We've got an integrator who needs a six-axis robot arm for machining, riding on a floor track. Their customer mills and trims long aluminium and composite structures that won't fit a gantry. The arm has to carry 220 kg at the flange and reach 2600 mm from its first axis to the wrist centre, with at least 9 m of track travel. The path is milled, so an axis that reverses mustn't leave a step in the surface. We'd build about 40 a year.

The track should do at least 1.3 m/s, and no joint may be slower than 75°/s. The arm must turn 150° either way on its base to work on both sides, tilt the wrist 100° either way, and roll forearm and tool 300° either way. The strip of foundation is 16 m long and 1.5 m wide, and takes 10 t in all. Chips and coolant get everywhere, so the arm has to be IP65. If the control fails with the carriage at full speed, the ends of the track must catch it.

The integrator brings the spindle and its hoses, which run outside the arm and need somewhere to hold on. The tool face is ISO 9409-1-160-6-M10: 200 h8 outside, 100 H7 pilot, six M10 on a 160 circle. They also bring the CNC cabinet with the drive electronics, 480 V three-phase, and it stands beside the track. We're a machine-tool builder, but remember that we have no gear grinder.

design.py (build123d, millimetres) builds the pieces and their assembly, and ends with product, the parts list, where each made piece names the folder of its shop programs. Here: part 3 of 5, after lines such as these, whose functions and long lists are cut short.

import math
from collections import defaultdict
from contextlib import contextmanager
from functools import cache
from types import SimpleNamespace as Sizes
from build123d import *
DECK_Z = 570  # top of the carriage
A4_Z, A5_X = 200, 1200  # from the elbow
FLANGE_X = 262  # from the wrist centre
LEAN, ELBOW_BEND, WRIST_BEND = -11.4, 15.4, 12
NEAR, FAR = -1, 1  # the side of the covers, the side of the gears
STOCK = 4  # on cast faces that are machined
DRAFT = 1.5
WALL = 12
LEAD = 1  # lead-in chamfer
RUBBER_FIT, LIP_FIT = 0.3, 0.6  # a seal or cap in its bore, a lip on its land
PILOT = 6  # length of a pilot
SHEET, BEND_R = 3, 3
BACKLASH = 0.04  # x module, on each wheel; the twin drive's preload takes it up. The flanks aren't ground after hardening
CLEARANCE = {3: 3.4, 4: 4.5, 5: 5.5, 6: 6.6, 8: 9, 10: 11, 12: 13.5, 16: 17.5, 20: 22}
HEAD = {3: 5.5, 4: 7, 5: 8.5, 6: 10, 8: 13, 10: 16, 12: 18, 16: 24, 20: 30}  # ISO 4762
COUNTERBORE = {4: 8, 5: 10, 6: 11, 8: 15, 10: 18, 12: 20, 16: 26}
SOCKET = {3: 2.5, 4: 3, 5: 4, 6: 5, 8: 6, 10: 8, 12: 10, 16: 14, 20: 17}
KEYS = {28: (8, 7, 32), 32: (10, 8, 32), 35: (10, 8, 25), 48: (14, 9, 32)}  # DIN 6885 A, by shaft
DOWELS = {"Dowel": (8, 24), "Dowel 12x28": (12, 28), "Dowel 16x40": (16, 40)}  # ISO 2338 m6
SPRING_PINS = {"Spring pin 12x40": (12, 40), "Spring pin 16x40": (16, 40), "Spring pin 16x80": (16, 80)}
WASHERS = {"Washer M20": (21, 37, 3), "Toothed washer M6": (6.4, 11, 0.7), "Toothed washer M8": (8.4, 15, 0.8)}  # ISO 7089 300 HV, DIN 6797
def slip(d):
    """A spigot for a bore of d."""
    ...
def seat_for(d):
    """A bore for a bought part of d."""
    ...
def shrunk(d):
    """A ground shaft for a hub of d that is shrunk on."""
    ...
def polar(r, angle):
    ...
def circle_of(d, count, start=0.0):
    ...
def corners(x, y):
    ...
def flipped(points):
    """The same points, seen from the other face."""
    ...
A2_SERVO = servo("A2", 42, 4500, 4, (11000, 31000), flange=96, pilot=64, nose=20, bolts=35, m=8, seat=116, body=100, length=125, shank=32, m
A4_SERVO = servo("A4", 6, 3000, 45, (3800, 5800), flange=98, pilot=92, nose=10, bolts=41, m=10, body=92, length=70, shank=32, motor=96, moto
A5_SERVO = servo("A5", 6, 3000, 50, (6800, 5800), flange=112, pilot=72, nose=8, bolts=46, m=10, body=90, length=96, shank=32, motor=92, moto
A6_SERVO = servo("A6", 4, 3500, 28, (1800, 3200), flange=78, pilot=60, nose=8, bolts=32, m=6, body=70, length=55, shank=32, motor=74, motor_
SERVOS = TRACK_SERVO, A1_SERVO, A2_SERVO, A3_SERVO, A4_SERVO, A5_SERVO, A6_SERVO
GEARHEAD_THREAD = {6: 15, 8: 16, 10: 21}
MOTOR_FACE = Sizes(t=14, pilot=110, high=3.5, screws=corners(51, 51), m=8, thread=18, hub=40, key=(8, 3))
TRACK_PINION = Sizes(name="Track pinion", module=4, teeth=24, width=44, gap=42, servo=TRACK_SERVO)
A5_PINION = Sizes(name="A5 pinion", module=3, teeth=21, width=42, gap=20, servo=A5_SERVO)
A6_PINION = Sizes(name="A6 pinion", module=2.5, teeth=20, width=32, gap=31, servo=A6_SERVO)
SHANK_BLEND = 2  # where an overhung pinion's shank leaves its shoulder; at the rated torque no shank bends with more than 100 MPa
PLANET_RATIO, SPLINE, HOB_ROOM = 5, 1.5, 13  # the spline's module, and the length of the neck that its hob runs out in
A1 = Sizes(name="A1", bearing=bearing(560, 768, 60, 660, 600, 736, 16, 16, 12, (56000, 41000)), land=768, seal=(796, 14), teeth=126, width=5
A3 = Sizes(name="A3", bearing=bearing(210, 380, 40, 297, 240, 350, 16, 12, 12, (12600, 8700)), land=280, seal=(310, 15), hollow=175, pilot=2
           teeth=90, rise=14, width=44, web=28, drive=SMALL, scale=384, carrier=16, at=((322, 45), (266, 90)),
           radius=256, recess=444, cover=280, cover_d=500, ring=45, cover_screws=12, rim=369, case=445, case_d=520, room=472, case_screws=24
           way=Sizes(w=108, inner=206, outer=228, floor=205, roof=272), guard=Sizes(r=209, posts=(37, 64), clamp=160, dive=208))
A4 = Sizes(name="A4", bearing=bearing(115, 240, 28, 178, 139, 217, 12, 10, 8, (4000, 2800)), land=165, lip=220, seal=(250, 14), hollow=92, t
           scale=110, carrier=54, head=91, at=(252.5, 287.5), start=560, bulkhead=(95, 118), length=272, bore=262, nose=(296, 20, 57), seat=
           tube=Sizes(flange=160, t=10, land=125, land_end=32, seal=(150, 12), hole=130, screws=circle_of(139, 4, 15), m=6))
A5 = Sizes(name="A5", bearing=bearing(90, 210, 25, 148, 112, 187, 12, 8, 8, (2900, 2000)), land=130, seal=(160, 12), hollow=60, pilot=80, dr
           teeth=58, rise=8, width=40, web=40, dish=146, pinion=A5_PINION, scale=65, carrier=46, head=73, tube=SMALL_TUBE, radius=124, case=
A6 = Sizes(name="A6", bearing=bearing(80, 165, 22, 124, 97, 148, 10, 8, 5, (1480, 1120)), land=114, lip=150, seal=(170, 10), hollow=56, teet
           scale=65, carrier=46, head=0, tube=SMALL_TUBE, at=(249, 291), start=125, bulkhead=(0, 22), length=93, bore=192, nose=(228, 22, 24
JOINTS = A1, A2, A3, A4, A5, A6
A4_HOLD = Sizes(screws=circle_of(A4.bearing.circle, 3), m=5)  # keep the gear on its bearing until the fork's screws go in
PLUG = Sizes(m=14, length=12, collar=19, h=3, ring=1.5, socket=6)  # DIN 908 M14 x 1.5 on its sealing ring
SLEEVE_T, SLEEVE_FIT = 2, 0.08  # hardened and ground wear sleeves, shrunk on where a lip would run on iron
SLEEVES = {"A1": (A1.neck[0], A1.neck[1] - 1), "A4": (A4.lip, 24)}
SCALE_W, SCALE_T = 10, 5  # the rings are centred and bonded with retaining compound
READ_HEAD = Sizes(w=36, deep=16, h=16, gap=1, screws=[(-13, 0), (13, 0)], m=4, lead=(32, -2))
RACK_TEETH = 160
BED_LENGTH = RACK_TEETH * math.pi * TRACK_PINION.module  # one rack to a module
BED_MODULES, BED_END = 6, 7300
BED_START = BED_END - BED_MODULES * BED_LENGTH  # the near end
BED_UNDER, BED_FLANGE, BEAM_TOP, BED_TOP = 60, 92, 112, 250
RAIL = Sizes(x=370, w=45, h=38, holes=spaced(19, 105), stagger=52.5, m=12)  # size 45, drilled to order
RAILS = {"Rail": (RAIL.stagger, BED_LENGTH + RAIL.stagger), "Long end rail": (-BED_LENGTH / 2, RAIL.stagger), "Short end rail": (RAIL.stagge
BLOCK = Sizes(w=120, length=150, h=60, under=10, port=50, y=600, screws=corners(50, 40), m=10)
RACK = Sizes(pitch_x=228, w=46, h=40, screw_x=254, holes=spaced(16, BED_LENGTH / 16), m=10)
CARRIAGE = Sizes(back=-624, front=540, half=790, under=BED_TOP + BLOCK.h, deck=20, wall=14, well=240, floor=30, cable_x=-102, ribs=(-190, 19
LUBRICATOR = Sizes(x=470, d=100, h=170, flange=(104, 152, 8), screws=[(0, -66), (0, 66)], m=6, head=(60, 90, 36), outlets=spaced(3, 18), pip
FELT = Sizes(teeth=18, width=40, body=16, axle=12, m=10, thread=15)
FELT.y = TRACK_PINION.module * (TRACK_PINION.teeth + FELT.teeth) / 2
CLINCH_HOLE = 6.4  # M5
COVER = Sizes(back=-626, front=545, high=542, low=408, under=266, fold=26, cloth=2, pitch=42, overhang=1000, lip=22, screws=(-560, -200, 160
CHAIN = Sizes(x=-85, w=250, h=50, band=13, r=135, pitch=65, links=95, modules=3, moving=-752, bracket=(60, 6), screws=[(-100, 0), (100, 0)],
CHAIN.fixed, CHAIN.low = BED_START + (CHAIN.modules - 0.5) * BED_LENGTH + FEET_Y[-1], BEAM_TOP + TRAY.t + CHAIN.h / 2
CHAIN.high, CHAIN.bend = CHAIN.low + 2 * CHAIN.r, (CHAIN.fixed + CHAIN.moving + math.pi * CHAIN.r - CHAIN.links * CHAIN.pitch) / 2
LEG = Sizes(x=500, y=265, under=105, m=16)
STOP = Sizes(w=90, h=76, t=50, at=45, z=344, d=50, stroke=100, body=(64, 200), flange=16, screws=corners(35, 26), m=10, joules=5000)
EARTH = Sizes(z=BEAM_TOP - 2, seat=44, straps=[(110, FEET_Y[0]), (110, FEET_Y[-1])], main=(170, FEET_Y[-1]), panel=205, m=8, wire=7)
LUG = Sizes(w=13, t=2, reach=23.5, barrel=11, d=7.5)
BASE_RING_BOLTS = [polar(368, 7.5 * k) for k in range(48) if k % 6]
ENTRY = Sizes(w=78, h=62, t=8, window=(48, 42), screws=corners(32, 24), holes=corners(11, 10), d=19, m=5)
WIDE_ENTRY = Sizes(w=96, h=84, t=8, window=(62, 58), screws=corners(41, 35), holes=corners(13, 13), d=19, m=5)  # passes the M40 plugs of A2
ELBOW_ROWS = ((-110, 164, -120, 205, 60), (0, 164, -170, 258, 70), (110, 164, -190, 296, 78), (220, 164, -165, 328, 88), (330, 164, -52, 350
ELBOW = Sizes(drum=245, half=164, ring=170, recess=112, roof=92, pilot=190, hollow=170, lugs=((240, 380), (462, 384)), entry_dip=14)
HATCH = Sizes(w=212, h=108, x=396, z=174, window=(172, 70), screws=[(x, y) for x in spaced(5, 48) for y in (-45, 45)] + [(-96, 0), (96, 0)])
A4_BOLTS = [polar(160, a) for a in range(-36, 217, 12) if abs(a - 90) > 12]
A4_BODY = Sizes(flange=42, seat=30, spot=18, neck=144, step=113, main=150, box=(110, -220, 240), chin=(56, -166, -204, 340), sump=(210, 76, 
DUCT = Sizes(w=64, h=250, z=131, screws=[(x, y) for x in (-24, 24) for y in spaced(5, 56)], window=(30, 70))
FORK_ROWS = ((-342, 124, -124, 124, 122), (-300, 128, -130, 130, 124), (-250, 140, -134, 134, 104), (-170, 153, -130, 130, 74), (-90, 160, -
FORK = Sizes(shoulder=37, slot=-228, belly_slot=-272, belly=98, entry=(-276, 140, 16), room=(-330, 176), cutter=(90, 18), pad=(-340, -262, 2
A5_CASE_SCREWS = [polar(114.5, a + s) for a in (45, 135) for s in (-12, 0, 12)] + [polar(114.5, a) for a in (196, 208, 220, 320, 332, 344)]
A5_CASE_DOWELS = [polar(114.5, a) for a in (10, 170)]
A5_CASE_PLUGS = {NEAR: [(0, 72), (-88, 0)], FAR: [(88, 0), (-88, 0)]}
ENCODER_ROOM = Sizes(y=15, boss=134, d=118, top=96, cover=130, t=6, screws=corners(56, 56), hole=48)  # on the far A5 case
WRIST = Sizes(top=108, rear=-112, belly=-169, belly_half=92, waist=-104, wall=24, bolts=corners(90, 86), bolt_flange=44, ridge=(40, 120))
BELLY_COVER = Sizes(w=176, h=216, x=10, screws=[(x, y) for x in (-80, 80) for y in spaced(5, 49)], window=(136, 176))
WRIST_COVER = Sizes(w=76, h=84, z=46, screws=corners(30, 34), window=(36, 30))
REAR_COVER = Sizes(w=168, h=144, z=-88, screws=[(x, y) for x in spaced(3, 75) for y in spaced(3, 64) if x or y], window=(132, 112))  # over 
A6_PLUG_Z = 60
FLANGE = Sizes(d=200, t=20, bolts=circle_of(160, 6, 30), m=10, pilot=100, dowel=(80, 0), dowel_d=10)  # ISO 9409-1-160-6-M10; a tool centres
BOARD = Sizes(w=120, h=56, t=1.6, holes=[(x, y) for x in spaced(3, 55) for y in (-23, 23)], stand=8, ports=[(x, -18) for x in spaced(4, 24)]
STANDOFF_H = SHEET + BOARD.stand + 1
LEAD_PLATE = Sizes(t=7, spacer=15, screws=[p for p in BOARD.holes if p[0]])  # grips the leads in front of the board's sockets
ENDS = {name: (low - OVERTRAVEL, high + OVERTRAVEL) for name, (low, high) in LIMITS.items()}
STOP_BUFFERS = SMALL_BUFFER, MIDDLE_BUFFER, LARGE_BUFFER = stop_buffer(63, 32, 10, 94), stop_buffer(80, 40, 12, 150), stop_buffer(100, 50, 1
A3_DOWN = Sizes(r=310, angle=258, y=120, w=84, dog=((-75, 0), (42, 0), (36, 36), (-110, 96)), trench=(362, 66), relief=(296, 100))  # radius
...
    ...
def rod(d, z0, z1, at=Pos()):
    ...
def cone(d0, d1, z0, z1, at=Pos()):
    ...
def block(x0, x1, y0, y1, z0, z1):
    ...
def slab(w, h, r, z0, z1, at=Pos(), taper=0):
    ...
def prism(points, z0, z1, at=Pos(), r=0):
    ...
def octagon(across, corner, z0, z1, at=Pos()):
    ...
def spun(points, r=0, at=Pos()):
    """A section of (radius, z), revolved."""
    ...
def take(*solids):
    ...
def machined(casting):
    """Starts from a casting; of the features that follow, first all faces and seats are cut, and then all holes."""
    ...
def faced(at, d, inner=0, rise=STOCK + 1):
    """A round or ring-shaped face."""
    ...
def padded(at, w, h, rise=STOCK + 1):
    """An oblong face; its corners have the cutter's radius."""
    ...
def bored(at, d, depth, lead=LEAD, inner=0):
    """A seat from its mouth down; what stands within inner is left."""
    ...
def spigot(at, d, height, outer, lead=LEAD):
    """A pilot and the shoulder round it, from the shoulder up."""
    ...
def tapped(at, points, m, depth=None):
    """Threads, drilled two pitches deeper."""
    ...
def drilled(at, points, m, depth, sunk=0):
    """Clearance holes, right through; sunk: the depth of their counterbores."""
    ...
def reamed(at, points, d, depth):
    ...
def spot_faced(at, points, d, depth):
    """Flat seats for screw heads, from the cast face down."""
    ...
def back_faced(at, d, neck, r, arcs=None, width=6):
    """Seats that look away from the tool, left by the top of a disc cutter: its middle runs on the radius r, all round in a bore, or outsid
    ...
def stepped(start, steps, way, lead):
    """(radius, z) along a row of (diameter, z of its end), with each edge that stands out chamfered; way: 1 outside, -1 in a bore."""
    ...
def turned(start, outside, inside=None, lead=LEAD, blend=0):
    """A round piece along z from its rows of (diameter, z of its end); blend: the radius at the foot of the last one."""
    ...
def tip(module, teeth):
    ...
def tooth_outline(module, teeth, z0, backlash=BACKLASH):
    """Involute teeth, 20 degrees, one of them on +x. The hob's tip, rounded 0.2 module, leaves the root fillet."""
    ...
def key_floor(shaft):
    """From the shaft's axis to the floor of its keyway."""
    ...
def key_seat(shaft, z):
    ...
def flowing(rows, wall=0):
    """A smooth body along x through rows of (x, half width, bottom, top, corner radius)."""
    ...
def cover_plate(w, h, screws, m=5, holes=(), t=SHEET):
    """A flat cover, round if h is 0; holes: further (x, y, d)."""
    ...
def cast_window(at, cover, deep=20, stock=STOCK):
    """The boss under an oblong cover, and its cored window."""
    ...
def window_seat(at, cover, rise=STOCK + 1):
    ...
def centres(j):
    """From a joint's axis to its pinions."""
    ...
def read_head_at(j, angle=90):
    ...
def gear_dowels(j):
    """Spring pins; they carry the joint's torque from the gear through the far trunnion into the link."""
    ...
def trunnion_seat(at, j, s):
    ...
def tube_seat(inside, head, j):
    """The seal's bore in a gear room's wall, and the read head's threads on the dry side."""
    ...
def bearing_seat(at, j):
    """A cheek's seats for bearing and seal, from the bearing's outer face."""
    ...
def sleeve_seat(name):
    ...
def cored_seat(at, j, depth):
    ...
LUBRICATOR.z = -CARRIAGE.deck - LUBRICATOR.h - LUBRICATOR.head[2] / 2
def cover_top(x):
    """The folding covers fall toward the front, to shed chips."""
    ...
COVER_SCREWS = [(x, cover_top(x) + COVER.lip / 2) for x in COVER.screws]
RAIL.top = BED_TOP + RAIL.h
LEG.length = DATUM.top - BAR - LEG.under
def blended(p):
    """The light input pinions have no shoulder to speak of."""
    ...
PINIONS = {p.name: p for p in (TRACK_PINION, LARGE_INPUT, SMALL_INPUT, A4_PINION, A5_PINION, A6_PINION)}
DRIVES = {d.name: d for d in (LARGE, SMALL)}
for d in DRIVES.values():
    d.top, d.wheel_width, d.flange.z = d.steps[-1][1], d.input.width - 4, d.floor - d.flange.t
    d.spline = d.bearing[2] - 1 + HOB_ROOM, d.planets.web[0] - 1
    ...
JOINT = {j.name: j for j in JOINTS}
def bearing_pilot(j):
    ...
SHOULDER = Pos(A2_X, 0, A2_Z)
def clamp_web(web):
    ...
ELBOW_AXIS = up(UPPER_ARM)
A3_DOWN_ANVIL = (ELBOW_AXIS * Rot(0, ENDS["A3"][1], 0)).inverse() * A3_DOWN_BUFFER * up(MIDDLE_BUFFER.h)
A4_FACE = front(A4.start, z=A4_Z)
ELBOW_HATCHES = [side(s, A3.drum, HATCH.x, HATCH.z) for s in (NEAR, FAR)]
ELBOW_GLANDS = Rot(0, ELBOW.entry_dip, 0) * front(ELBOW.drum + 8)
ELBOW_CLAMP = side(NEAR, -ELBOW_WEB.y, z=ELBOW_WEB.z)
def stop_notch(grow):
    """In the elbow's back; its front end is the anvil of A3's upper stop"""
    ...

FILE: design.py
@cache
def cast_elbow_housing():
    e, across = ELBOW, Plane.XZ.location
    with BuildPart() as skin:
        add(flowing(ELBOW_ROWS))
        add(rod(2 * e.ring, -46, STOCK, A4_FACE))
        take(block(150, 600, -e.recess, e.recess, -300, e.roof), stop_notch(0))
        add(rod(2 * e.drum, -A3.drum - STOCK, A3.drum + STOCK, across))
        add([prism([(x - 16, z - 60), (x + 86, z - 60), (x + 14, z), (x - 16, z)], -22, 22, across) for x, z in e.lugs])  # seats for a dress pack
        add(prism(A3_DOWN.dog, -A3_DOWN.w / 2, A3_DOWN.w / 2, A3_DOWN_ANVIL * across))
    with BuildPart() as core:
        add(flowing(ELBOW_ROWS, WALL) & block(-60, 600, -200, 200, -100, 500))
        take(block(130, 600, -200, 200, -300, e.roof + WALL), stop_notch(WALL))
        take(*(rod(A3.land + 20, -48, 10, side(s, A3.drum)) for s in (NEAR, FAR)))
        add(spun([(0, -190), (A3.pilot / 2 - STOCK, -190), *((r, s * y) for s in (-1, 1) for r, y in ((A3.pilot / 2 - STOCK, A3.drum - 44), (146, A3.drum - 44), (166, A3.drum - 14), (e.drum - WALL, A3.drum - 14))[::-s]), (A3.pilot / 2 - STOCK, 190), (0, 190)], at=across))
        add(rod(e.pilot - 2 * STOCK, -60, 10, A4_FACE))
    with BuildPart() as housing:
        add(skin.part)
        take(core.part)
        for at in ELBOW_HATCHES:
            cast_window(at, HATCH, 18)
        cast_window(ELBOW_GLANDS, ENTRY, 24, 0)
        add(clamp_web(ELBOW_WEB))
    return housing.part


@cache
def make_elbow_housing():
    with BuildPart() as housing, machined(cast_elbow_housing()):
        for s, hatch in zip((NEAR, FAR), ELBOW_HATCHES):
            faced(side(s, A3.drum), 2 * ELBOW.drum + 6, A3.pilot - 20)
            trunnion_seat(side(s, A3.drum), A3, s)
            window_seat(hatch, HATCH)
        faced(A4_FACE, 2 * ELBOW.ring + 8, ELBOW.pilot - 20)
        bored(A4_FACE, ELBOW.pilot, PILOT + 1)
        tapped(A4_FACE, A4_BOLTS, 8, 20)
        tapped(ELBOW_CLAMP, CLAMPS["A3"].screws, 5)
        tapped(ELBOW_GLANDS, ENTRY.screws, 5)
        drilled(down(ELBOW.roof, WRIST_COUPLING.x, WRIST_COUPLING.y), WRIST_COUPLING.screws, WRIST_COUPLING.m, WALL)
        for x, z in ELBOW.lugs:
            tapped(up(z, x), [(0, -11), (0, 11)], 8)
    return housing.part


def pinion_places(j):
    return [polar(centres(j), a) for a in j.at]


DUCT_SEAT = frame((0, A4_BODY.ridge[1], DUCT.z), (-1, 0, 0), (0, 1, 0))
GEARHEAD_SEAT = {j.name: [down(j.bulkhead[0], *p) for p in pinion_places(j)] for j in (A4, A6)}


@cache
def cast_a4_housing():
    """z along the axis from the elbow housing, y up."""
    b, (wall0, wall1), roof = A4_BODY, A4.bulkhead, ELBOW.roof - A4_Z
    half, under, end = b.box
    with BuildPart() as housing:
        add(spun([(0, -PILOT - STOCK), (ELBOW.pilot / 2 + STOCK, -PILOT - STOCK), (ELBOW.pilot / 2 + STOCK, -STOCK), (ELBOW.ring, -STOCK), (ELBOW.ring, b.flange - 6), (ELBOW.ring - 6, b.flange), (b.neck, b.flange + 2),
                  (b.neck, b.step - 3), (b.main, b.step), (b.main, A4.length + STOCK), (0, A4.length + STOCK)]))
        take(block(-ELBOW.recess, ELBOW.recess, -300, roof, -20, wall0 - STOCK))
        add(prism([(-half, -100), (-half, under), (half, under), (half, -100)], wall0 - STOCK, wall1 + 72, r=16))
        add(prism([(-62, -120), (-62, under + 16), (62, under + 16), (62, -120)], wall1 + 60, end + 24, r=10))
        add(prism([(-b.chin[0], b.chin[1]), (-b.chin[0], b.chin[2] + 1), (b.chin[0], b.chin[2] + 1), (b.chin[0], b.chin[1])], end, b.chin[3], r=8))  # a guard under the nose
        add(spun([(0, 0), (b.sump[1] / 2 - 12, 0), (b.sump[1] / 2, 14), (b.sump[1] / 2, 70), (0, 70)], at=frame((0, b.sump[2], b.sump[0]), (1, 0, 0), (0, 1, 0))))
        add(slab(DUCT.w + 4, DUCT.h + 4, 8, -36, STOCK, DUCT_SEAT))
        take(*(slab(40, 20, 9.9, b.seat + 3, b.flange + 3, Rot(0, 0, math.degrees(math.atan2(y, x))) * Pos(math.hypot(x, y) + 10, 0), -DRAFT) for x, y in A4_BOLTS))
        take(slab(96, 90, 10, wall1 + 56, end + 8, Pos(0, under + 75)), rod(b.sump[1] - 28, 14, 90, frame((0, b.sump[2], b.sump[0]), (1, 0, 0), (0, 1, 0))))  # cored out
        take(rod(ELBOW.hollow, -20, 20), rod(2 * b.neck - 2 * WALL, 16, wall0 - 2) & block(-200, 200, roof + WALL, 200, 0, 200))
        add(rod(ELBOW.hollow - 8, A4.head - STOCK, wall0))
        take(rod(A4.tube.hole, 20, wall1 + 1))
        take(rod(A4.bore + 4, wall1, A4.length - 70), rod(A4.bore - 2 * STOCK, wall1, A4.length + 10), slab(*DUCT.window, 8, -60, 10, DUCT_SEAT))
        take(*(rod(A4_SERVO.pilot - 2 * STOCK, wall0 - 10, wall1 + 1, Pos(*p)) for p in pinion_places(A4)), *(rod(A4_SERVO.pilot + 4, wall1, wall1 + 60, Pos(*p)) for p in pinion_places(A4)))
    return housing.part


@cache
def make_a4_housing():
    g, (wall0, wall1) = A4_SERVO, A4.bulkhead
    with BuildPart() as housing, machined(cast_a4_housing()):
        faced(down(-PILOT), ELBOW.pilot + 30, ELBOW.hollow - 20)
        spigot(down(0), slip(ELBOW.pilot), PILOT, 2 * ELBOW.ring + 8)
        faced(down(A4.head), ELBOW.hollow - 4, A4.tube.hole - 10)
        padded(down(wall0, 0, -176), 2 * A4_BODY.box[0] - 4, 132)
        for at in GEARHEAD_SEAT["A4"]:
            bored(at, seat_for(g.pilot), wall1 - wall0 + 1, 0)
            tapped(at, corners(g.bolts, g.bolts), g.m, GEARHEAD_THREAD[g.m])
        drilled(down(0), flipped(A4_BOLTS), 8, A4_BODY.seat + 3)
        spot_faced(up(A4_BODY.seat + 3), A4_BOLTS, A4_BODY.spot, 3)
        faced(up(A4.length), 2 * A4_BODY.main + 10, A4.bore - 20)
        bored(up(A4.length), A4.bore, 72)
        tapped(up(A4.length), A4.nose_screws, A4.nose_m)
        tube_seat(up(wall1), read_head_at(A4) * down(A4.head), A4)
        window_seat(DUCT_SEAT, DUCT)
    return housing.part


@cache
def make_duct_cover():
    return cover_plate(DUCT.w, DUCT.h, DUCT.screws)


@cache
def make_nose(name):
    """Holds the output bearing and its seal; z = 0 on the housing's face."""
    j = JOINT[name]
    (across, high, deep), b = j.nose, j.bearing
    floor = -j.seat - b.b
    with BuildPart() as nose:
        turned(-deep, [(j.bore - 8, -18), (slip(j.bore), 0), (across, high)], [(b.pitch + 12, floor), (seat_for(b.od), high - j.seal[1] - 1), (j.seal[0], high)])
        tapped(up(floor), b.outer, b.m_out, deep + floor)
        drilled(up(high), j.nose_screws, j.nose_m, high, j.nose_m + 1)
    return nose.part


# ================================================================ fork and wrist; origin at the wrist centre
FORK_TAIL = A4.start + A4.length - A4.seat - A5_X
A5_CASES = {NEAR: side(NEAR, A5.near), FAR: side(FAR, A5.near) * Rot(0, 0, 180)}  # the far drive lies on top
FORK_GLANDS = [side(s, FORK.entry[1], FORK.entry[0], FORK.entry[2]) for s in (NEAR, FAR)]


@cache
def cast_fork():
    tail, lip = back(FORK_TAIL), FORK_ROWS[0][0] - FORK_TAIL
    with BuildPart() as fork:
        add(flowing(FORK_ROWS) & block(-400, -10, -200, 200, -200, 200))
        add(rod(2 * A5.radius, -A5.near - STOCK, A5.near + STOCK, Plane.XZ.location))
        add(block(*FORK.pad[:2], -FORK.pad[2], FORK.pad[2], 100, FORK.pad[3]))  # a seat for a dress pack
        add([rod(A4.lip + 2 * STOCK, -lip - 2, -12 + STOCK, tail), rod(A4.land + 2 * STOCK, -14, STOCK, tail), rod(A4.bearing.d + 2 * STOCK, 0, bearing_pilot(A4) + STOCK, tail)])
        take(prism([(FORK.slot, -A5.cheek), (200, -A5.cheek), (200, A5.cheek), (FORK.slot, A5.cheek)], -200, 200, r=14))
        take(prism([(FORK.belly_slot, -FORK.belly), (0, -FORK.belly), (0, FORK.belly), (FORK.belly_slot, FORK.belly)], -200, 0, r=40))
        take(rod(A4.hollow - 2 * STOCK, -70, 30, tail), rod(FORK.room[1], FORK.room[0] + STOCK, FORK.slot + 10, front(0)))
        for s, glands in zip((NEAR, FAR), FORK_GLANDS):
            cored_seat(side(s, A5.near), A5, A5.near - A5.cheek)
            add(slab(ENTRY.w + 4, ENTRY.h + 4, 8, -22, STOCK, glands))
            take(slab(*ENTRY.window, 10, -70, 10, glands))
    return fork.part


@cache
def make_fork():
    tail, pilot = back(FORK_TAIL), bearing_pilot(A4)
    with BuildPart() as fork, machined(cast_fork()):
        faced(tail * up(pilot), A4.bearing.d + 30, A4.hollow - 20)
        bored(tail * up(pilot), A4.hollow, FORK.room[0] + STOCK + 1 - FORK_TAIL + pilot)
        back_faced(back(FORK.room[0]), *FORK.cutter, (A4.hollow - FORK.cutter[1]) / 2 - 1)
        spigot(tail, slip(A4.bearing.d), pilot, A4.land + 20)
        spigot(tail * up(-12), A4.land, 12, A4.lip + 20)
        spigot(tail * up(-FORK.shoulder), sleeve_seat("A4"), FORK.shoulder - 12, A4.lip + 44)
        drilled(tail, A4.bearing.inner, A4.bearing.m_in, FORK.room[0] - FORK_TAIL)
        for s, glands in zip((NEAR, FAR), FORK_GLANDS):
            faced(side(s, A5.near), 2 * A5.radius + 8, A5.bearing.od - 20)
            bearing_seat(side(s, A5.near), A5)
            tapped(A5_CASES[s], A5_CASE_SCREWS, 8, 14)
            reamed(A5_CASES[s], A5_CASE_DOWELS, 8, 14)
            window_seat(glands, ENTRY)
    return fork.part


A5_CASE_H = A5.case - A5.near
A5_PINION_AT = (0, -centres(A5))
A5_CASE_RIBS = A5_CASE_H + 9
ENCODER_COVER_SEAT, A5_CASE_GLANDS = up(ENCODER_ROOM.top, 0, ENCODER_ROOM.y), up(ENCODER_ROOM.top + ENCODER_ROOM.t)


@cache
def cast_a5_case(s):
    """z = 0 on the fork's cheek, y up on the near one and down on the far one, which has the encoder's room, and lets the cables into the hollow axis."""
    h, g, r, top = A5_CASE_H, A5_SERVO, ENCODER_ROOM, ENCODER_ROOM.top + STOCK
    with BuildPart() as case:
        add(cone(2 * A5.radius + 2, 2 * A5.radius - 2, -STOCK, h))
        add(slab(g.flange + 10, g.flange + 2, 10, -STOCK, h + STOCK, Pos(*A5_PINION_AT), DRAFT))
        ribs = [(2 * A5.radius - 16, 30, 0, 0), (30, A5.radius - 8, 0, A5.radius / 2 - 4), (24, 44, 86, -20), (24, 44, -86, -20)]
        add([slab(w, length, 4, h - 2, A5_CASE_RIBS, Pos(x, y), 6) for w, length, x, y in ribs])
        add(cone(92, 88, h - 2, h + 12) if s == NEAR else slab(r.boss, r.boss, 8, h - 2, top, Pos(0, r.y), DRAFT))
        take(cone(A5.room + 2, A5.room - 2, -STOCK, h - A5.case_floor))
        if s == FAR:
            take(cone(A5.tube.hole - 2, A5.tube.hole + 0.6, h - A5.case_floor, top), cone(r.d - 2 * STOCK - 2, r.d - 2 * STOCK, A5.head + STOCK, top, Pos(0, r.y)))
    return case.part


@cache
def make_a5_case(s):
    h, g, r = A5_CASE_H, A5_SERVO, ENCODER_ROOM
    seat = up(h, *A5_PINION_AT)
    with BuildPart() as case, machined(cast_a5_case(s)):
        faced(down(0), 2 * A5.radius + 12, A5.room - 30)
        padded(down(0, *A5_PINION_AT), g.flange + 24, g.flange + 22)
        reamed(down(0), flipped(A5_CASE_DOWELS), 8, 14)
        padded(seat, g.flange + 14, g.flange + 4)
        bored(seat, seat_for(g.pilot), A5_PINION.gap + A5_PINION.width + 2)
        tapped(seat, corners(g.bolts, g.bolts), g.m, GEARHEAD_THREAD[g.m])
        drilled(up(h), A5_CASE_SCREWS, 8, h, 9)
        tapped(up(A5_CASE_RIBS), A5_CASE_PLUGS[s], PLUG.m, A5_CASE_RIBS - h + A5.case_floor)
        if s == FAR:
            padded(ENCODER_COVER_SEAT, r.boss + 6, r.boss + 6)
            bored(ENCODER_COVER_SEAT, r.d, r.top - A5.head, 0)
            tapped(ENCODER_COVER_SEAT, r.screws, 5, 12)
            tube_seat(down(h - A5.case_floor), read_head_at(A5) * up(A5.head), A5)
    return case.part


@cache
def make_encoder_cover():
    r = ENCODER_ROOM
    with BuildPart() as cover:
        add(cover_plate(r.cover, r.cover, r.screws, holes=[(0, -r.y, r.hole)], t=r.t))
        tapped(up(r.t, 0, -r.y), ENTRY.screws, ENTRY.m, r.t)
    return cover.part


A6_FACE = front(A6.start)
BELLY_SEAT = frame((BELLY_COVER.x, 0, WRIST.belly), (0, 1, 0), (0, 0, -1))
REAR_COVER_SEAT, A6_PLUG_SEAT = back(WRIST.rear, z=REAR_COVER.z), back(0.5 - A5.drum, z=A6_PLUG_Z)
WRIST_COVER_SEAT = frame((0, WRIST.ridge[1], WRIST_COVER.z), (-1, 0, 0), (0, 1, 0))
TWIST_PLANE = Rot(0, -TWIST.angle, 0)
WRIST_CLAMP = TWIST_PLANE * frame((TWIST.r + CLAMP_W / 2, 0, CLAMPS["A5"].h / 2), (0, 1, 0), (0, 0, -1))


def wrist_section(under):
    w = WRIST
    return [(A5.drum, w.top), (-A5.drum, w.top), (-A5.drum, w.waist), (-w.belly_half, w.waist - 14), (-w.belly_half, under), (w.belly_half, under), (w.belly_half, w.waist - 14), (A5.drum, w.waist)]


@cache
def cast_wrist_body():
    w = WRIST
    with BuildPart() as body:
        add(prism(wrist_section(w.belly - STOCK), w.rear, A6.start + STOCK, front(0), 10) & prism([(w.rear, -300), (300, -300), (300, w.top + 1), (w.rear, w.top + 1)], -120, 120, Plane.XZ.location, 100))
        add([rod(A5.land + 30, -10, STOCK, side(s, A5.drum)) for s in (NEAR, FAR)])
        add(slab(A6.start - 20, 2 * w.ridge[0], 6, w.top - 10, w.ridge[1], Pos(A6.start / 2 + 8, 0)))
        half = A5.drum - w.wall
        web = WRIST_CLAMP * block(-A5.drum, CLAMPS["A5"].screws[1][0] + 8, -CLAMP_W / 2, CLAMP_W / 2, -w.top, 0)
        take(prism([(w.rear + WALL, w.belly + 14), (300, w.belly + 14), (300, w.top - WALL), (-20, w.top - WALL), (w.rear + WALL, 14)], -half, half, Plane.XZ.location, 16) - web)
        take(rod(A5.pilot - 2 * STOCK, -120, 120, Plane.XZ.location), slab(*BELLY_COVER.window, 12, -20, 10, BELLY_SEAT))
        cast_window(REAR_COVER_SEAT, REAR_COVER, 16)
    return body.part


@cache
def make_wrist_body():
    with BuildPart() as body, machined(cast_wrist_body()):
        padded(A6_FACE * Pos(0, -30), 2 * A5.drum + 14, 310)
        tapped(A6_FACE, WRIST.bolts, 10)
        reamed(A6_FACE, WRIST_DOWELS, 8, 14)
        padded(BELLY_SEAT, 2 * WRIST.belly_half + 10, 260)
        tapped(BELLY_SEAT, BELLY_COVER.screws, 5, 8)
        window_seat(REAR_COVER_SEAT, REAR_COVER)
        tapped(WRIST_CLAMP, CLAMPS["A5"].screws, 5)
        for s in (NEAR, FAR):
            faced(side(s, A5.drum), A5.land + 36, A5.pilot - 30)
            bored(side(s, A5.drum), A5.pilot, PILOT + 1)
            tapped(side(s, A5.drum), A5.bearing.inner, A5.bearing.m_in)
    return body.part


WRIST_DOWELS = [(-94, 56), (94, -56)]


@cache
def make_belly_cover():
    return cover_plate(BELLY_COVER.w, BELLY_COVER.h, BELLY_COVER.screws)


@cache
def make_rear_cover():
    return cover_plate(REAR_COVER.w, REAR_COVER.h, REAR_COVER.screws)


@cache
def cast_a6_housing():
    """z along the axis from the wrist body, y up."""
    w, wall = WRIST, A6.bulkhead[1]
    with BuildPart() as housing:
        add(slab(2 * A5.drum, 2 * w.top, 22, -STOCK, w.bolt_flange))
        add(octagon(2 * A5.drum - 1, 40, 0, A6.length + STOCK))
        add(prism([(-STOCK, -90), (-STOCK, w.belly - 3), (62, w.belly - 3), (A6.length - 2, -136), (A6.length - 2, -90)], -w.belly_half + 2, w.belly_half - 2, frame((0, 0, 0), (0, 0, 1), (-1, 0, 0))))
        add(slab(WRIST_COVER.w + 4, WRIST_COVER.h + 4, 6, -30, STOCK, WRIST_COVER_SEAT))
        take(*(rod(22, w.bolt_flange, 120, Pos(*p)) for p in w.bolts))
        take(*(rod(A6_SERVO.pilot - 2 * STOCK, -10, A6_PINION.gap + A6_PINION.width - 2, Pos(*p)) for p in pinion_places(A6)))
        take(rod(A6.tube.hole, -10, wall + 5), rod(A6.bore - 2 * STOCK, wall + STOCK, A6.length + 10), slab(*WRIST_COVER.window, 8, -40, 10, WRIST_COVER_SEAT))
    return housing.part


@cache
def make_a6_housing():
    g, p, wall = A6_SERVO, A6_PINION, A6.bulkhead[1]
    with BuildPart() as housing, machined(cast_a6_housing()):
        padded(down(0, 0, -30), 2 * A5.drum + 14, 310)
        for at in GEARHEAD_SEAT["A6"]:
            bored(at, seat_for(g.pilot), p.gap + p.width + 2)
            tapped(at, corners(g.bolts, g.bolts), g.m, GEARHEAD_THREAD[g.m])
        drilled(down(0), WRIST.bolts, 10, WRIST.bolt_flange)
        reamed(down(0), flipped(WRIST_DOWELS), 8, 14)
        faced(up(A6.length), A6.nose[0] + 14, A6.bore - 30)
        bored(up(A6.length), A6.bore, A6.length - wall)
        tapped(up(A6.length), A6.nose_screws, A6.nose_m)
        tube_seat(up(wall), read_head_at(A6) * down(A6.head), A6)
        tapped(A6_PLUG_SEAT, [(0, 0)], PLUG.m, A5.drum - A6.bore / 2)
        window_seat(WRIST_COVER_SEAT, WRIST_COVER)
    return housing.part


@cache
def make_wrist_cover():
    return cover_plate(WRIST_COVER.w, WRIST_COVER.h, WRIST_COVER.screws)


FLANGE.length = FLANGE_X - (A6.start + A6.length - A6.seat)


@cache
def make_tool_flange():
    """z = 0 on the bearing's inner ring."""
    f, b = FLANGE, A6.bearing
    with BuildPart() as flange:
        turned(-bearing_pilot(A6), [(slip(b.d), 0), (A6.land, 2), (A6.lip, f.length - f.t), (f.d, f.length)], [(A6.hollow, f.length - 8), (f.pilot, f.length)], 0.8)
        tapped(down(0), b.inner, b.m_in)
        tapped(up(f.length), f.bolts, f.m, 13)
        reamed(up(f.length), [f.dowel], f.dowel_d, 12)
    return flange.part


# ================================================================ bought parts
@cache
def make_screw(standard, m, length):
    """ISO 4762 cap screws and ISO 7380 button heads."""
    r = m / 2
    shank = [(0, -length), (r - 0.6, -length), (r, 0.6 - length), (r, 0)]
    if standard == "ISO4762":
        head = [(HEAD[m] / 2, 0), (HEAD[m] / 2, 0.9 * m), (0.44 * HEAD[m], m), (0, m)]
    else:
        head = [(0.95 * m, 0), (0.95 * m, 0.08 * m), (0.8 * m, 0.28 * m), (0.38 * m, 0.55 * m), (0, 0.55 * m)]
    top, key = head[-1][1], SOCKET[m] * (1 if standard == "ISO4762" else 0.75)
    with BuildPart() as screw:
        add(spun(shank + head))
        take(prism(circle_of(key / math.cos(math.pi / 6), 6), 0.45 * top, top + 1))
    return screw.part


def ring_of(d, od, h):
    with BuildPart() as ring:
        add(rod(od, 0, h))
        take(rod(d, 0, h))
    return ring.part


@cache
def make_nut(m):
    """ISO 4032."""
    h, across = {8: (6.8, 13), 16: (14.8, 24), 20: (18, 30)}[m]
    with BuildPart() as nut:
        add(prism(circle_of(across / math.cos(math.pi / 6), 6), 0, h))
        take(rod(m, 0, h))
    return nut.part


@cache
def make_key(shaft):
    w, h, length = KEYS[shaft]
    with BuildPart() as key:
        with BuildSketch():
            SlotOverall(length, w)
        extrude(amount=h)
        chamfer(key.faces().sort_by(Axis.Z)[0].edges() + key.faces().sort_by(Axis.Z)[-1].edges(), 0.5 if w > 8 else 0.3)
    return key.part


@cache
def make_dowel(name):
    d, length = DOWELS[name]
    r, lead = d / 2, d / 10
    return spun([(0, 0), (r - lead, 0), (r, lead), (r, length - lead), (r - lead, length), (0, length)])


@cache
def make_spring_pin(name):
    """As it sits in its hole."""
    d, length = SPRING_PINS[name]
    r, wall = d / 2, {12: 2.5, 16: 3}[d]
    with BuildPart() as pin:
        add(spun([(r - wall, 0), (r - 0.8, 0), (r, 2), (r, length - 2), (r - 0.8, length), (r - wall, length)]))
        take(block(0, r + 1, -0.4, 0.4, 0, length))
    return pin.part


@cache
def make_washer(name):
    """A toothed one is drawn pressed flat and without its teeth"""
    return ring_of(*WASHERS[name])


@cache
def make_earth_lug():
    g = LUG
    with BuildPart() as lug:
        add([rod(g.w, 0, g.t), block(0, g.reach - g.barrel + 1, -g.d / 2 + 1, g.d / 2 - 1, 0, g.t), rod(g.d, g.reach - g.barrel, g.reach, front(0, z=g.d / 2 + 0.1))])
        take(rod(EARTH.m + 0.4, 0, g.t))
    return lug.part


@cache
def make_wear_sleeve(name):
    """z = 0 on the shoulder; the lip goes on over its chamfer."""
    d, w = SLEEVES[name]
    return spun([(d / 2 - SLEEVE_T, 0), (d / 2, 0), (d / 2, w - 3), (d / 2 - 1, w), (d / 2 - SLEEVE_T, w)])


@cache
def make_standoff():
    """Blind, so that the hatch stays tight."""
    return spun([(0, 0), (2.1, 0), (2.1, STANDOFF_H), (1.5, STANDOFF_H), (1.5, SHEET + 1), (0, SHEET + 1)])


@cache
def make_clinch_nut():
    return spun([(2.5, -0.9), (CLINCH_HOLE / 2, -0.9), (CLINCH_HOLE / 2, 0), (4.35, 0), (4.35, 2), (2.5, 2)])


@cache
def make_spacer(m, length):
    return ring_of(CLEARANCE[m], 2 * m, length)

@cache
def make_outer_ring(name):
    """z = 0 on the face that its screw heads are sunk in."""
    b = JOINT[name].bearing
    p, h, c = b.pitch / 2, 0.28 * b.b, -b.b / 2
    with BuildPart() as ring:
        add(spun([(p + 0.25, 0), (b.od / 2 - 1, 0), (b.od / 2, -1), (b.od / 2, 1 - b.b), (b.od / 2 - 1, -b.b), (p + 0.25, -b.b), (p + 0.25, c - h), (p + 0.25 + h, c), (p + 0.25, c + h)]))
        if name == "A1":  # centring collars for base and gear; both bolt circles are tapped
            add([spun([(p + 1, z), (slip(A1.collar) / 2, z), (slip(A1.collar) / 2, z + PILOT), (p + 1, z + PILOT)]) for z in (0, -b.b - PILOT)])
            take(*(rod(12, -b.b, 28 - b.b, Pos(*q)) for q in BASE_RING_BOLTS), *(rod(10, -22, 0, Pos(*q)) for q in A1.gear_bolts))
        else:
            take(*(rod(CLEARANCE[b.m_out], -b.b, 0, Pos(*q)) for q in b.outer))
            take(*(rod(COUNTERBORE[b.m_out], -b.m_out - 1, 0, Pos(*q)) for q in b.outer))
    return ring.part


@cache
def make_inner_ring(name):
    """The row of crossed rollers is drawn as a ridge on it."""
    b = JOINT[name].bearing
    p, h, c = b.pitch / 2, 0.28 * b.b, -b.b / 2
    with BuildPart() as ring:
        add(spun([(b.d / 2, -1), (b.d / 2 + 1, 0), (p - 0.25, 0), (p - 0.25, c + h), (p, c + h), (p + h, c), (p, c - h), (p - 0.25, c - h), (p - 0.25, -b.b), (b.d / 2 + 1, -b.b), (b.d / 2, 1 - b.b)]))
        take(*(rod(CLEARANCE[b.m_in], -b.b, 0, Pos(*q)) for q in b.inner))
        if name == "A1":
            take(*(rod(COUNTERBORE[b.m_in], -b.b, b.m_in + 1 - b.b, Pos(*q)) for q in b.inner))
        elif name in ("A2", "A3"):
            take(*(rod(16, -b.b, 0, Pos(*q)) for q in gear_dowels(JOINT[name])))
        elif name == "A4":
            take(*(rod(CLEARANCE[A4_HOLD.m], -b.b, 0, Pos(*q)) for q in A4_HOLD.screws), *(rod(COUNTERBORE[A4_HOLD.m], -A4_HOLD.m - 1, 0, Pos(*q)) for q in A4_HOLD.screws))
    return ring.part


@cache
def make_pinion_bearing(name, outer):
    """A preloaded double-row taper roller unit with a flanged outer ring."""
    (d, od, b), f, top = DRIVES[name].bearing, DRIVES[name].flange, DRIVES[name].floor
    mid, roller = (d + od) / 4 + 3, (od - d) / 10
    track = [(mid, 0), (mid, 6), (mid + roller, 6), (mid, b / 2 - 3), (mid, b / 2 + 3), (mid + roller, b - 6), (mid, b - 6), (mid, b)]
    gapped = [(r + 0.1, z + (0.1 if z > b / 2 else -0.1) * (0 < z < b)) for r, z in track]
    if not outer:
        return spun([(d / 2, 0), *track, (d / 2, b)])
    with BuildPart() as ring:
        add(spun([(od / 2, 1), (od / 2 - 1, 0), *gapped[:-1], (mid + 0.1, top - 0.5), (f.d / 2, top - 0.5), (f.d / 2, f.z), (od / 2, f.z)]))
        take(*(rod(CLEARANCE[f.m], f.z, top, Pos(*p)) for p in f.screws))
        take(*(rod(COUNTERBORE[f.m], top - f.m - 1, top, Pos(*p)) for p in f.screws))
    return ring.part


@cache
def make_planet_case(name):
    """The ring gear of a planetary stage; its planets are left out"""
    d = DRIVES[name]
    p, bolts = d.planets, d.foot_bolts + d.stage_bolts
    with BuildPart() as case:
        add(spun(stepped(d.floor, [(p.d, p.top)], 1, LEAD) + stepped(d.floor, [(p.hub + 0.2, p.web[1] + 0.1), (p.shaft + 10.2, p.top)], -1, 0.5)[::-1]))
        take(*(rod(CLEARANCE[d.m], d.floor, p.top, Pos(*q)) for q in bolts))
        take(*(rod(COUNTERBORE[d.m], p.top - p.sunk, p.top, Pos(*q)) for q in bolts))
    return case.part


@cache
def make_planet_output(name):
    """The carrier, with a splined bore; it floats in its case."""
    d = DRIVES[name]
    p, under = d.planets, d.bearing[2]
    with BuildPart() as output:
        add(rod(p.hub, under, p.web[1]))
        take(Solid.extrude(Face(tooth_outline(SPLINE, d.splines, under, 0)), (0, 0, p.web[0] - under)))
        take(rod(SPLINE * (d.splines - 1.6), under, p.web[0]), rod(d.bearing[0] + 1, under, d.spline[0] - 1), rod(CLEARANCE[d.m], under, p.web[1]))
    return output.part


@cache
def make_planet_input(name):
    d = DRIVES[name]
    p, start = d.planets, d.planets.web[1] + 0.2
    with BuildPart() as sun:
        add(spun(stepped(start, [(p.shaft + 10, d.wheel_top - d.wheel_width), (shrunk(p.shaft), d.wheel_top)], 1, 0.5) + [(COUNTERBORE[d.m] / 2, d.wheel_top), (COUNTERBORE[d.m] / 2, start)]))
        key_seat(p.shaft, d.key_z)
    return sun.part


# Shaft, bore and width
SEALS = {f"{j.name} seal": (getattr(j, "lip", j.land), *j.seal) for j in JOINTS} | {"A1 inner seal": (A1.neck[0], A1.collar, A1.seal[1])}
SEALS |= {f"{j.name} encoder seal": (j.tube.land, *j.tube.seal) for j in (A4, A5, A6)}


@cache
def make_seal(name):
    """Drawn free: its rim and its lip press."""
    shaft, bore, w = SEALS[name]
    r, rim = shaft / 2, (bore + RUBBER_FIT) / 2
    lip = r - LIP_FIT / 2
    return spun([(lip, 2), (r + 2, 0), (rim, 0), (rim, w), (rim - 2.5, w), (rim - 2.5, 2.5), (r + 3.5, 2.5), (r + 3.5, w - 2), (lip, w - 3)])


@cache
def make_scale_ring(name):
    d = JOINT[name].scale
    return ring_of(d, d + 2 * SCALE_T, SCALE_W)


@cache
def make_read_head():
    h = READ_HEAD
    with BuildPart() as head:
        add(slab(h.w, h.deep, 2, 0, h.h))
        take(*(rod(CLEARANCE[h.m], 0, h.h, Pos(*p)) for p in h.screws))
        take(*(rod(COUNTERBORE[h.m] - 0.5, h.h - 5, h.h, Pos(*p)) for p in h.screws))
    return head.part


SERVO = {g.name: g for g in SERVOS}


def motor_place(g):
    """The motor's flange in the gearhead's frame; z points to the motor's tail."""
    return frame((0, g.neck, g.length - g.body / 2), (1, 0, 0), (0, 1, 0)) if g.neck else up(g.length)


def flange_corner(g):
    return g.motor * (0.3 if g.relieved else 0.06)


def output_d(g):
    return g.shank + 16


def output_end(g):
    return g.length - g.body / 2 + 0.1 * g.motor if g.neck else g.socket + 4 - g.nose


def motor_shaft(g):
    return 2 * round(0.09 * g.motor)


def rotor_tip(g):
    """How far the motor's shaft reaches into the gearhead."""
    return (g.neck - output_d(g) / 2 if g.neck else g.length - output_end(g)) - (4 if g.apart else 0.2)


@cache
def make_gearhead_case(name):
    g = SERVO[name]
    motor, bolts, f = motor_place(g), corners(g.bolts, g.bolts), MOTOR_FACE
    with BuildPart() as case:
        add([rod(g.pilot, -g.nose, 0), slab(g.flange, g.flange, 6, 0, g.seat)])
        if g.neck:
            add([slab(g.body, g.body, 3, 12, g.length), rod(g.body - 10, g.length, g.length + 3)])
            across, start = 0.86 * g.body, g.body / 2 - g.neck
            add(rod(across, start, -g.adapter, motor) if g is A2_SERVO else octagon(across, 0.08 * g.body, start, -g.adapter, motor))
        else:
            add(rod(g.body, 0, g.length))
        add(octagon(g.motor, flange_corner(g), -g.adapter, 0, motor))
        if g.apart:  # the oil plugs in its adapter
            add(rod(16, -g.motor / 2 - 1.5, g.motor / 2 + 1.5, motor * side(FAR, 0, z=-g.adapter / 2)))
        take(rod(output_d(g) + 0.2, -g.nose, output_end(g) + 0.2))
        if g.apart:
            take(rod(f.hub + 0.2, output_end(g), g.length), rod(seat_for(f.pilot), -f.high - 0.5, 0, motor), *(rod(f.m, -f.thread, 0, motor * Pos(*p)) for p in f.screws))
        else:
            take(rod(motor_shaft(g) + 0.4, -rotor_tip(g) - 3, 0, motor))
        take(*(rod(CLEARANCE[g.m], 0, g.seat, Pos(*p)) for p in bolts))
        take(*(rod(COUNTERBORE[g.m], g.seat, g.length + 3, Pos(*p)) for p in bolts))
    return case.part


@cache
def make_gearhead_input(name):
    """The sun's hub, with a keyway for the motor's shaft."""
    g, (w, proud) = SERVO[name], MOTOR_FACE.key
    start, end = output_end(g) + 0.2, g.length - MOTOR_FACE.high - 1.5
    with BuildPart() as hub:
        add(rod(MOTOR_FACE.hub, start, end))
        take(rod(motor_shaft(g) + 0.02, start + 3, end), block(0, motor_shaft(g) / 2 + proud + 0.3, -w / 2, w / 2, start + 3, end))
    return hub.part


@cache
def make_gearhead_output(name):
    g = SERVO[name]
    w, h, _ = KEYS[g.shank]
    with BuildPart() as output:
        add(rod(output_d(g), -g.nose, output_end(g)))
        take(rod(g.shank, -g.nose, g.socket - g.nose), block(0, key_floor(g.shank) + h + 0.3, -w / 2, w / 2, -g.nose, g.socket - g.nose))
        mouth = SHANK_BLEND + 0.2 if any(p.servo is g and blended(p) for p in PINIONS.values()) else 0.4
        take(cone(g.shank + 2 * mouth, g.shank, -g.nose, mouth - g.nose))
    return output.part


def plug_place(g):
    """The middle of the motor's keyed swivel socket, for power, brake and encoder, or the foot of a straight one."""
    return side(NEAR, g.motor / 2 - 4, z=g.motor_length - 16) if g.top_socket else up(g.motor_length + 9)


@cache
def make_motor_case(name):
    """Stator, with the brake and the encoder under the rear cap."""
    g = SERVO[name]
    a, length, f = g.motor, g.motor_length, MOTOR_FACE
    with BuildPart() as case:
        add([octagon(a, flange_corner(g), 0, f.t), octagon(a - 3, a * (0.3 if g.relieved else 0.16), f.t, 0.66 * length), octagon(a - 8, a * (0.28 if g.relieved else 0.14), 0.66 * length, length)])
        add([rod(31, -4, CONNECTOR.flange, plug_place(g)), rod(23, 0, CONNECTOR.front, plug_place(g))] if g.top_socket else rod(22, length, length + 18))
        take(*(block(-a, a, y - 1, y + 1, 22, 0.62 * length) - block(2.7 - a / 2, a / 2 - 2.7, -a, a, 0, length) for y in (-0.14 * a, 0.14 * a)))
        if g.apart:
            add(rod(f.pilot, -f.high, 0))
            take(*(rod(CLEARANCE[f.m], 0, f.t, Pos(*p)) for p in f.screws), *(rod(COUNTERBORE[f.m] + 2, f.t, length, Pos(*p)) for p in f.screws))
        if g.rotor:
            take(rod(motor_shaft(g) + 0.2, -f.high, 0.9 * length), rod(0.56 * a + 1, 21.5, 0.6 * length + 0.5))
    return case.part


@cache
def make_motor_rotor(name):
    g, (w, proud) = SERVO[name], MOTOR_FACE.key
    with BuildPart() as rotor:
        add([rod(motor_shaft(g), -rotor_tip(g), 0.9 * g.motor_length - 1), rod(0.56 * g.motor, 22, 0.6 * g.motor_length)])
        if g.apart:  # it comes with its key
            add(block(0, motor_shaft(g) / 2 + proud, -w / 2, w / 2, 1 - rotor_tip(g), -MOTOR_FACE.high - 2))
    return rotor.part


def rail_section(play):
    w, h = RAIL.w / 2 + play, RAIL.h + play
    half = [(w, 0), (w, 12), (w - 5, 17), (w - 5, 23), (w, 28), (w, h)]
    return half + [(-x, z) for x, z in half[::-1]]


@cache
def make_rail(name):
    start, end = RAILS[name]
    holes = [y for k in (0, 1) for y in (k * BED_LENGTH + y for y in RAIL.holes) if start < y < end]
    with BuildPart() as rail:
        add(prism(rail_section(0), 0.1 - end, -0.1 - start, Plane.XZ.location))
        take(*(rod(CLEARANCE[RAIL.m], 0, RAIL.h, Pos(0, y)) for y in holes))
        take(*(rod(COUNTERBORE[RAIL.m], RAIL.h - 17, RAIL.h, Pos(0, y)) for y in holes))
    return rail.part


@cache
def make_runner_block():
    """Its grease fitting points along -y."""
    b = BLOCK
    with BuildPart() as runner:
        add([block(-43, 43, -b.length / 2, b.length / 2, b.under, b.h - 1), block(-b.w / 2, b.w / 2, -55, 55, b.h - 15, b.h)])
        add(rod(10, 0, LUBRICATOR.fitting, side(NEAR, b.length / 2, z=b.port)))
        take(prism(rail_section(0.03), -100, 100, Plane.XZ.location))
        take(*(rod(CLEARANCE[b.m], 0, b.h, Pos(*p)) for p in b.screws), *(rod(COUNTERBORE[b.m], 0, b.h - 15, Pos(*p)) for p in b.screws))
    return runner.part


@cache
def make_rack():
    """The matched lengths, which bridge the bed's seams, as they lie butted over the modules' middles; x = 0 on the pitch line, y = 0 in the first gap."""
    m, flank, rear = TRACK_PINION.module, math.tan(math.radians(20)), RACK.w - TRACK_PINION.module
    p, half = math.pi * m, (math.pi / 2 - BACKLASH) * m / 2
    teeth = [(x, (k + 0.5) * p + s * (half + x * flank)) for k in range(BED_MODULES * RACK_TEETH) for x, s in ((1.25 * m, -1), (-m, -1), (-m, 1), (1.25 * m, 1))]
    end, holes = BED_END - BED_START, [Pos(RACK.screw_x - RACK.pitch_x, (k + 0.5) * BED_LENGTH + y) for k in range(BED_MODULES) for y in RACK.holes]
    hole = rod(CLEARANCE[RACK.m], 0, RACK.h) + rod(COUNTERBORE[RACK.m], RACK.h - 12, RACK.h)
    with BuildPart() as rack:
        add(block(2 * m, rear, 0, end, 0, RACK.h))
        take(*(at * hole for at in holes))
        add(prism([(2 * m, 0), (1.25 * m, 0), *teeth, (1.25 * m, end), (2 * m, end)], 0, RACK.h))
    return rack.part


@cache
def make_lubricator():
    """Pump, cartridge and distributor; z = 0 on its flange."""
    p, (w, length, high) = LUBRICATOR, LUBRICATOR.head
    with BuildPart() as pump:
        add([slab(*p.flange[:2], 8, 0, p.flange[2]), rod(p.d, 0, p.h), slab(w, length, 3, p.h, p.h + high)])
        add([rod(10, 0, p.fitting, side(s, length / 2, x, p.h + high / 2)) for x in p.outlets for s in (NEAR, FAR)])
        take(*(rod(CLEARANCE[p.m], 0, p.flange[2], Pos(*q)) for q in p.screws))
    return pump.part


@cache
def make_felt_axle():
    """Hollow, with a swivel fitting; z = 0 on the drive plate's underside."""
    f, end = FELT, -FELT.body - FELT.width - 2
    with BuildPart() as axle:
        add([rod(f.m, 0, f.thread), prism(circle_of(22, 6, 30), -f.body, 0), rod(f.axle - 0.1, end, -f.body), rod(22, end - 2, end)])
        add(rod(10, 0, 9 + LUBRICATOR.fitting, front(0, z=-f.body / 2)))
    return axle.part


@cache
def make_felt_wheel():
    under = -FELT.body - FELT.width - 1
    with BuildPart() as wheel:
        add(Solid.extrude(Face(tooth_outline(TRACK_PINION.module, FELT.teeth, under)), (0, 0, FELT.width)) & rod(tip(TRACK_PINION.module, FELT.teeth), under, 0))
        take(rod(FELT.axle, under, 0))
    return wheel.part


STUD_TOP = BED_FLANGE + 24


@cache
def make_levelling_element():
    """An anchor plate with an adjusting body and its stud; x points away from the bed."""
    with BuildPart() as foot:
        add(slab(228, 184, 6, 0, 14, Pos(40, 0)))
        add(spun([(0, 14), (62, 14), (62, 30), (50, 44), (40, 46), (40, BED_UNDER), (10, BED_UNDER), (10, STUD_TOP), (0, STUD_TOP)]))
        take(*(rod(18, 0, 14, Pos(126, y)) for y in (-62, 62)))
    return foot.part


@cache
def make_levelling_foot():
    return spun([(0, 0), (40, 0), (40, 12), (14, 24), (8, 26), (8, LEG.under + 30), (0, LEG.under + 30)])


@cache
def make_buffer():
    """A hydraulic safety shock absorber; z = 0 on its flange. Its plunger is drawn in one with it"""
    (d, length), r, end = STOP.body, STOP.d / 2, STOP.t + STOP.stroke
    with BuildPart() as buffer:
        add([spun([(0, -length), (d / 2, -length), (d / 2, 0), (r, 0), (r, end - 8), (r - 8, end), (0, end)]), slab(STOP.w, STOP.h, 6, -STOP.flange, 0)])
        take(*(rod(CLEARANCE[STOP.m], -STOP.flange, 0, Pos(*p)) for p in STOP.screws))
    return buffer.part


@cache
def make_stop_buffer(d):
    """z = 0 under its plate. Polyurethane, plate and stud are drawn in one piece"""
    b = next(b for b in STOP_BUFFERS if b.d == d)
    with BuildPart() as buffer:
        add(rod(b.d, 0, b.h))
        fillet(buffer.edges().sort_by(Axis.Z)[-1], 3)
        add(spun([(0, -b.stud), (b.m / 2 - LEAD, -b.stud), (b.m / 2, LEAD - b.stud), (b.m / 2, 0), (0, 0)]))
    return buffer.part


@cache
def make_energy_chain(upper):
    """Two bands with a pair of stays on every third link, and a bracket at the end: the upper run, or the lower run with the bend. The bands' links are drawn as one"""
    c, (reach, t) = CHAIN, CHAIN.bracket
    half, middle, (z, end) = c.h / 2, c.low + c.r, (c.high, c.moving) if upper else (c.low, c.fixed)
    stays = [Pos(0, c.bend + c.pitch * (3 * k + 0.5), z) for k in range(int((end - reach - c.bend) / (3 * c.pitch)) + 1)]
    bracket = down(z + half, 0, end) if upper else up(z - half, 0, end)
    with BuildPart() as chain:
        for x in -c.w / 2, c.w / 2 - c.band:
            add(block(x, x + c.band, c.bend + 0.2 * upper, end + reach / 2, z - half, z + half))
            if not upper:
                add((rod(2 * c.r + c.h, 0, c.band, front(x, c.bend, middle)) - rod(2 * c.r - c.h, 0, c.band, front(x, c.bend, middle))) & block(-c.w, c.w, c.bend - 2 * c.r, c.bend, 0, 2 * c.high))
        add([at * block(1 - c.w / 2, c.w / 2 - 1, -10, 10, h, h + 6) for at in stays + [Pos(0, c.bend - c.r, middle) * Rot(90, 0, 0)] * (not upper) for h in (-17, 11)])
        add(bracket * block(1 - c.w / 2, c.w / 2 - 1, -reach / 2, reach / 2, 0, t))
        take(*(rod(CLEARANCE[c.m], 0, t, bracket * Pos(*p)) for p in c.screws))
    return chain.part


def cover_span(s):
    return sorted((s * CARRIAGE.half, (BED_END if s == FAR else BED_START) + s * COVER.overhang))


@cache
def make_folding_cover(s):
    """A roof of slats on pleated cloth, with a frame at each end; legs with shoes carry it on the rails and glide bars, outside the buffers."""
    # Its pleats are deep enough for the whole travel; they and the slats are drawn flat
    (y0, y1), c = cover_span(s), COVER
    folds = round((y1 - y0) / c.pitch)
    pitch = (y1 - y0 - 4) / folds

    def section(y, inset, sunk):
        arch = lambda k, d: [(c.back + k, y, c.under), (c.back + k, y, cover_top(c.back + k) - d), (c.front - k, y, cover_top(c.front - k) - d), (c.front - k, y, c.under)]
        return Wire.make_polygon(arch(inset, sunk) + arch(inset + 2 * c.cloth, sunk + 2 * c.cloth)[::-1])

    with BuildPart() as cover:
        add(Solid.make_loft([section(y0 + 2 + k * pitch / 2, 2 + k % 2 * c.fold * 0.7, k % 2 * c.fold * 0.5) for k in range(2 * folds + 1)], True), clean=False)
        arch = [(c.back, c.under), (c.back, c.high + c.lip), (c.front, c.low + c.lip), (c.front, c.under), (c.front - c.fold, c.under),
                (c.front - c.fold, c.low - c.fold), (c.back + c.fold, c.high - c.fold), (c.back + c.fold, c.under)]
        frames = [prism(arch, -y - 2, -y, Plane.XZ.location).cut(*(rod(CLEARANCE[5], -y - 3, 1 - y, Plane.XZ.location * Pos(*p)) for p in COVER_SCREWS)).solid() for y in (y0, y1 - 2)]
        legs = [[(k * x, z) for x, z in (*((x, RAIL.top) for x in c.shoe), *((x, cover_top(k * x) - 1.5 * c.cloth) for x in c.shoe[::-1]))] for k in (-1, 1)]
        add(frames + [prism(leg, -1.5, 1.5, Pos(0, y0 + 2 + n * pitch) * Plane.XZ.location) for n in range(2, folds - 1, c.shoe_every) for leg in legs], clean=False)
    return cover.part


@cache
def make_cable_entry(name):
    """A split sealing plate with four grommets, which closes round cables that have their plugs on. It is drawn in one piece"""
    e = WIDE_ENTRY if name == "Arm" else ENTRY
    with BuildPart() as plate:
        add(slab(e.w, e.h, 6, 0, e.t))
        take(*(rod(CLEARANCE[e.m], 0, e.t, Pos(*p)) for p in e.screws), *(rod(e.d, e.t - 2, e.t, Pos(*p)) for p in e.holes))
        take(*(rod(d, 0, e.t, Pos(*p)) for p, d in zip(e.holes, PIERCED[name]) if d))
    return plate.part


@cache
def make_cable_clamp(name):
    """Two jaws with a rubber insert for each cable; the cables run along y. It is drawn in one piece"""
    c = CLAMPS[name]
    (x0, _), (x1, _) = c.screws
    with BuildPart() as clamp:
        add(slab(x1 - x0 + 14, CLAMP_W, 3, 0, c.h, Pos((x0 + x1) / 2, 0)))
        take(*(rod(CABLE_D.get(lane, LEAD_D), -CLAMP_W, CLAMP_W, side(FAR, 0, x, c.h / 2)) for lane, x in c.lanes.items()))
        take(*(rod(CLEARANCE[5], 0, c.h, Pos(*p)) for p in c.screws))
    return clamp.part


@cache
def make_lead_plate():
    """Slit, with a rubber insert for each lead. It is drawn in one piece"""
    holes = [(*p, LEAD_D) for p in BOARD.ports] + [(*p, CABLE_D["trunk"]) for p in BOARD.trunks]
    return cover_plate(BOARD.w, BOARD.h, LEAD_PLATE.screws, 3, holes, LEAD_PLATE.t)


@cache
def make_a4_cable_seal():
    """Shuts the hollow A4 round its cables, which go in through slits; the fork's room in front of it drains into the slot."""
    # The membrane's rim is a steel ring in a rubber skin, as on the sealing caps; it is drawn solid
    r = (A4.hollow + RUBBER_FIT) / 2
    with BuildPart() as seal:
        add(spun([(0, 0), (r - 1, 0), (r, 1), (r, 12), (0, 12)]))
        take(*(rod(CABLE_D.get(name, LEAD_D), 0, 12, Pos(*p)) for name, p in FORK_BORE.items()))
    return seal.part


@cache
def make_socket(m):
    """A keyed panel socket; z = 0 on the panel. Its contacts are left out"""
    c, r = CONNECTOR, m / 2
    return spun([(0, -c.rear), (r - 1, -c.rear), (r - 1, -c.front), (r, 1 - c.front), (r, 0), (r + 4, 0), (r + 4, c.flange), (r, c.flange), (r, c.front), (r - 2, c.front), (r - 2, 6), (0, 6)])


@cache
def make_socket_nut(m):
    with BuildPart() as nut:
        add(prism(circle_of((m + 6) / math.cos(math.pi / 6), 6, 30), 0, CONNECTOR.nut))
        take(rod(m, 0, CONNECTOR.nut))
    return nut.part


@cache
def make_plug(m):
    """With its coupling nut; z = 0 on the panel."""
    c, r = CONNECTOR, m / 2
    return spun([(0, c.front), (r, c.front), (r, c.flange + 3), (r + 3, c.flange + 3), (r + 3, 28), (r + 1, 30), (r + 1, c.plug - 14), (r - 1, c.plug - 10), (r - 1, c.plug), (0, c.plug)])


@cache
def make_wrist_coupling():
    """A housing and its latched hood, drawn as one"""
    c = WRIST_COUPLING
    with BuildPart() as coupling:
        add([slab(c.w, c.length, 4, 0, 12), slab(c.w, c.length - 28, 4, 0, c.h)])
        take(*(rod(c.m, 0, 12, Pos(*p)) for p in c.screws))
    return coupling.part


@cache
def make_sealing_cap(name):
    # A steel cup in a rubber skin of 1 mm, which the bore squeezes by 15%; it is drawn all in rubber
    r = (JOINT[name].hollow + RUBBER_FIT) / 2
    return spun([(0, 0), (r - 1, 0), (r, 1), (r, 14), (r - 3, 14), (r - 3, 3), (0, 3)])


@cache
def make_drain_plug():
    with BuildPart() as plug:
        add([rod(20, -12, 0), prism(circle_of(34, 6), 0, 9)])
    return plug.part


@cache
def make_breather_plug():
    with BuildPart() as plug:
        add([rod(20, -12, 0), prism(circle_of(34, 6), 0, 9), rod(24, 9, 17)])
        take(rod(4, -12, 15), rod(3, -13, 13, front(0, z=13)))
    return plug.part


@cache
def make_screw_plug():
    """z = 0 under its sealing ring."""
    p = PLUG
    with BuildPart() as plug:
        add([rod(p.m, p.ring - p.length, 0), rod(p.collar - 1, 0, p.ring), rod(p.collar, p.ring, p.ring + p.h)])
        take(prism(circle_of(p.socket / math.cos(math.pi / 6), 6), -2.5, p.ring + p.h))
    return plug.part


# ================================================================ where each copy sits, in the order of assembly
DECK = up(DECK_Z)
ARM = DECK * SHOULDER * Rot(0, LEAN, 0)
FOREARM = ARM * ELBOW_AXIS * Rot(0, ELBOW_BEND, 0)
WRIST_CENTRE = FOREARM * up(A4_Z, A5_X)
HAND = WRIST_CENTRE * Rot(0, WRIST_BEND, 0)
BED_PANEL_AT = up(BEAM_TOP, 0, BED_START + (CHAIN.modules + 0.5) * BED_LENGTH)
SCREW_LENGTHS = (6, 8, 10, 12, 16, *range(20, 100, 5), *range(100, 300, 10))

PLACES, BODIES, SCREWS = defaultdict(list), defaultdict(list), {}
JOINS, HINGES, COUPLES, STOPS, DRIVEN, ORDER = [], [], [], [], {}, [[]]
RANGES = {name: [end - drawn for end in ENDS[name]] for name, drawn in (("A1", 0), ("A2", LEAN), ("A3", ELBOW_BEND))}  # from buffer to buffer


def xyz(v):
    return [round(c, 6) for c in v]


def z_of(at):
    return Plane(at).z_dir


def copy(piece, at, body):
    PLACES[piece].append(at)
    BODIES[body].append(f"{piece}-{len(PLACES[piece])}")
    return BODIES[body][-1]


def step(copies, way, travel):
    ORDER[-1].append({"put": copies, "from": xyz(way), "travel": travel} if ORDER[-1] else {"put": copies})
    return copies


def put(piece, at, body, travel=150, way=None):
    """One copy; it comes down its own z axis unless a way is given."""
    return step([copy(piece, at, body)], way or z_of(at), travel)[0]


def then(*moves):
    """The last step's way out goes on round a corner."""
    last = ORDER[-1][-1]
    last["path"] = [xyz(Vector(last.pop("from")) * last.pop("travel")), *map(xyz, moves)]


def join(a, b, how="press"):
    JOINS.append([a, b, how])


@contextmanager
def group(name, way, travel):
    """What is built aside, and then fitted as one."""
    ORDER.append([])
    yield
    steps = ORDER.pop()
    ORDER[-1].append({"group": name, "steps": steps})
    ORDER[-1].append({"put": [f"@{name}"], "from": xyz(way), "travel": travel})
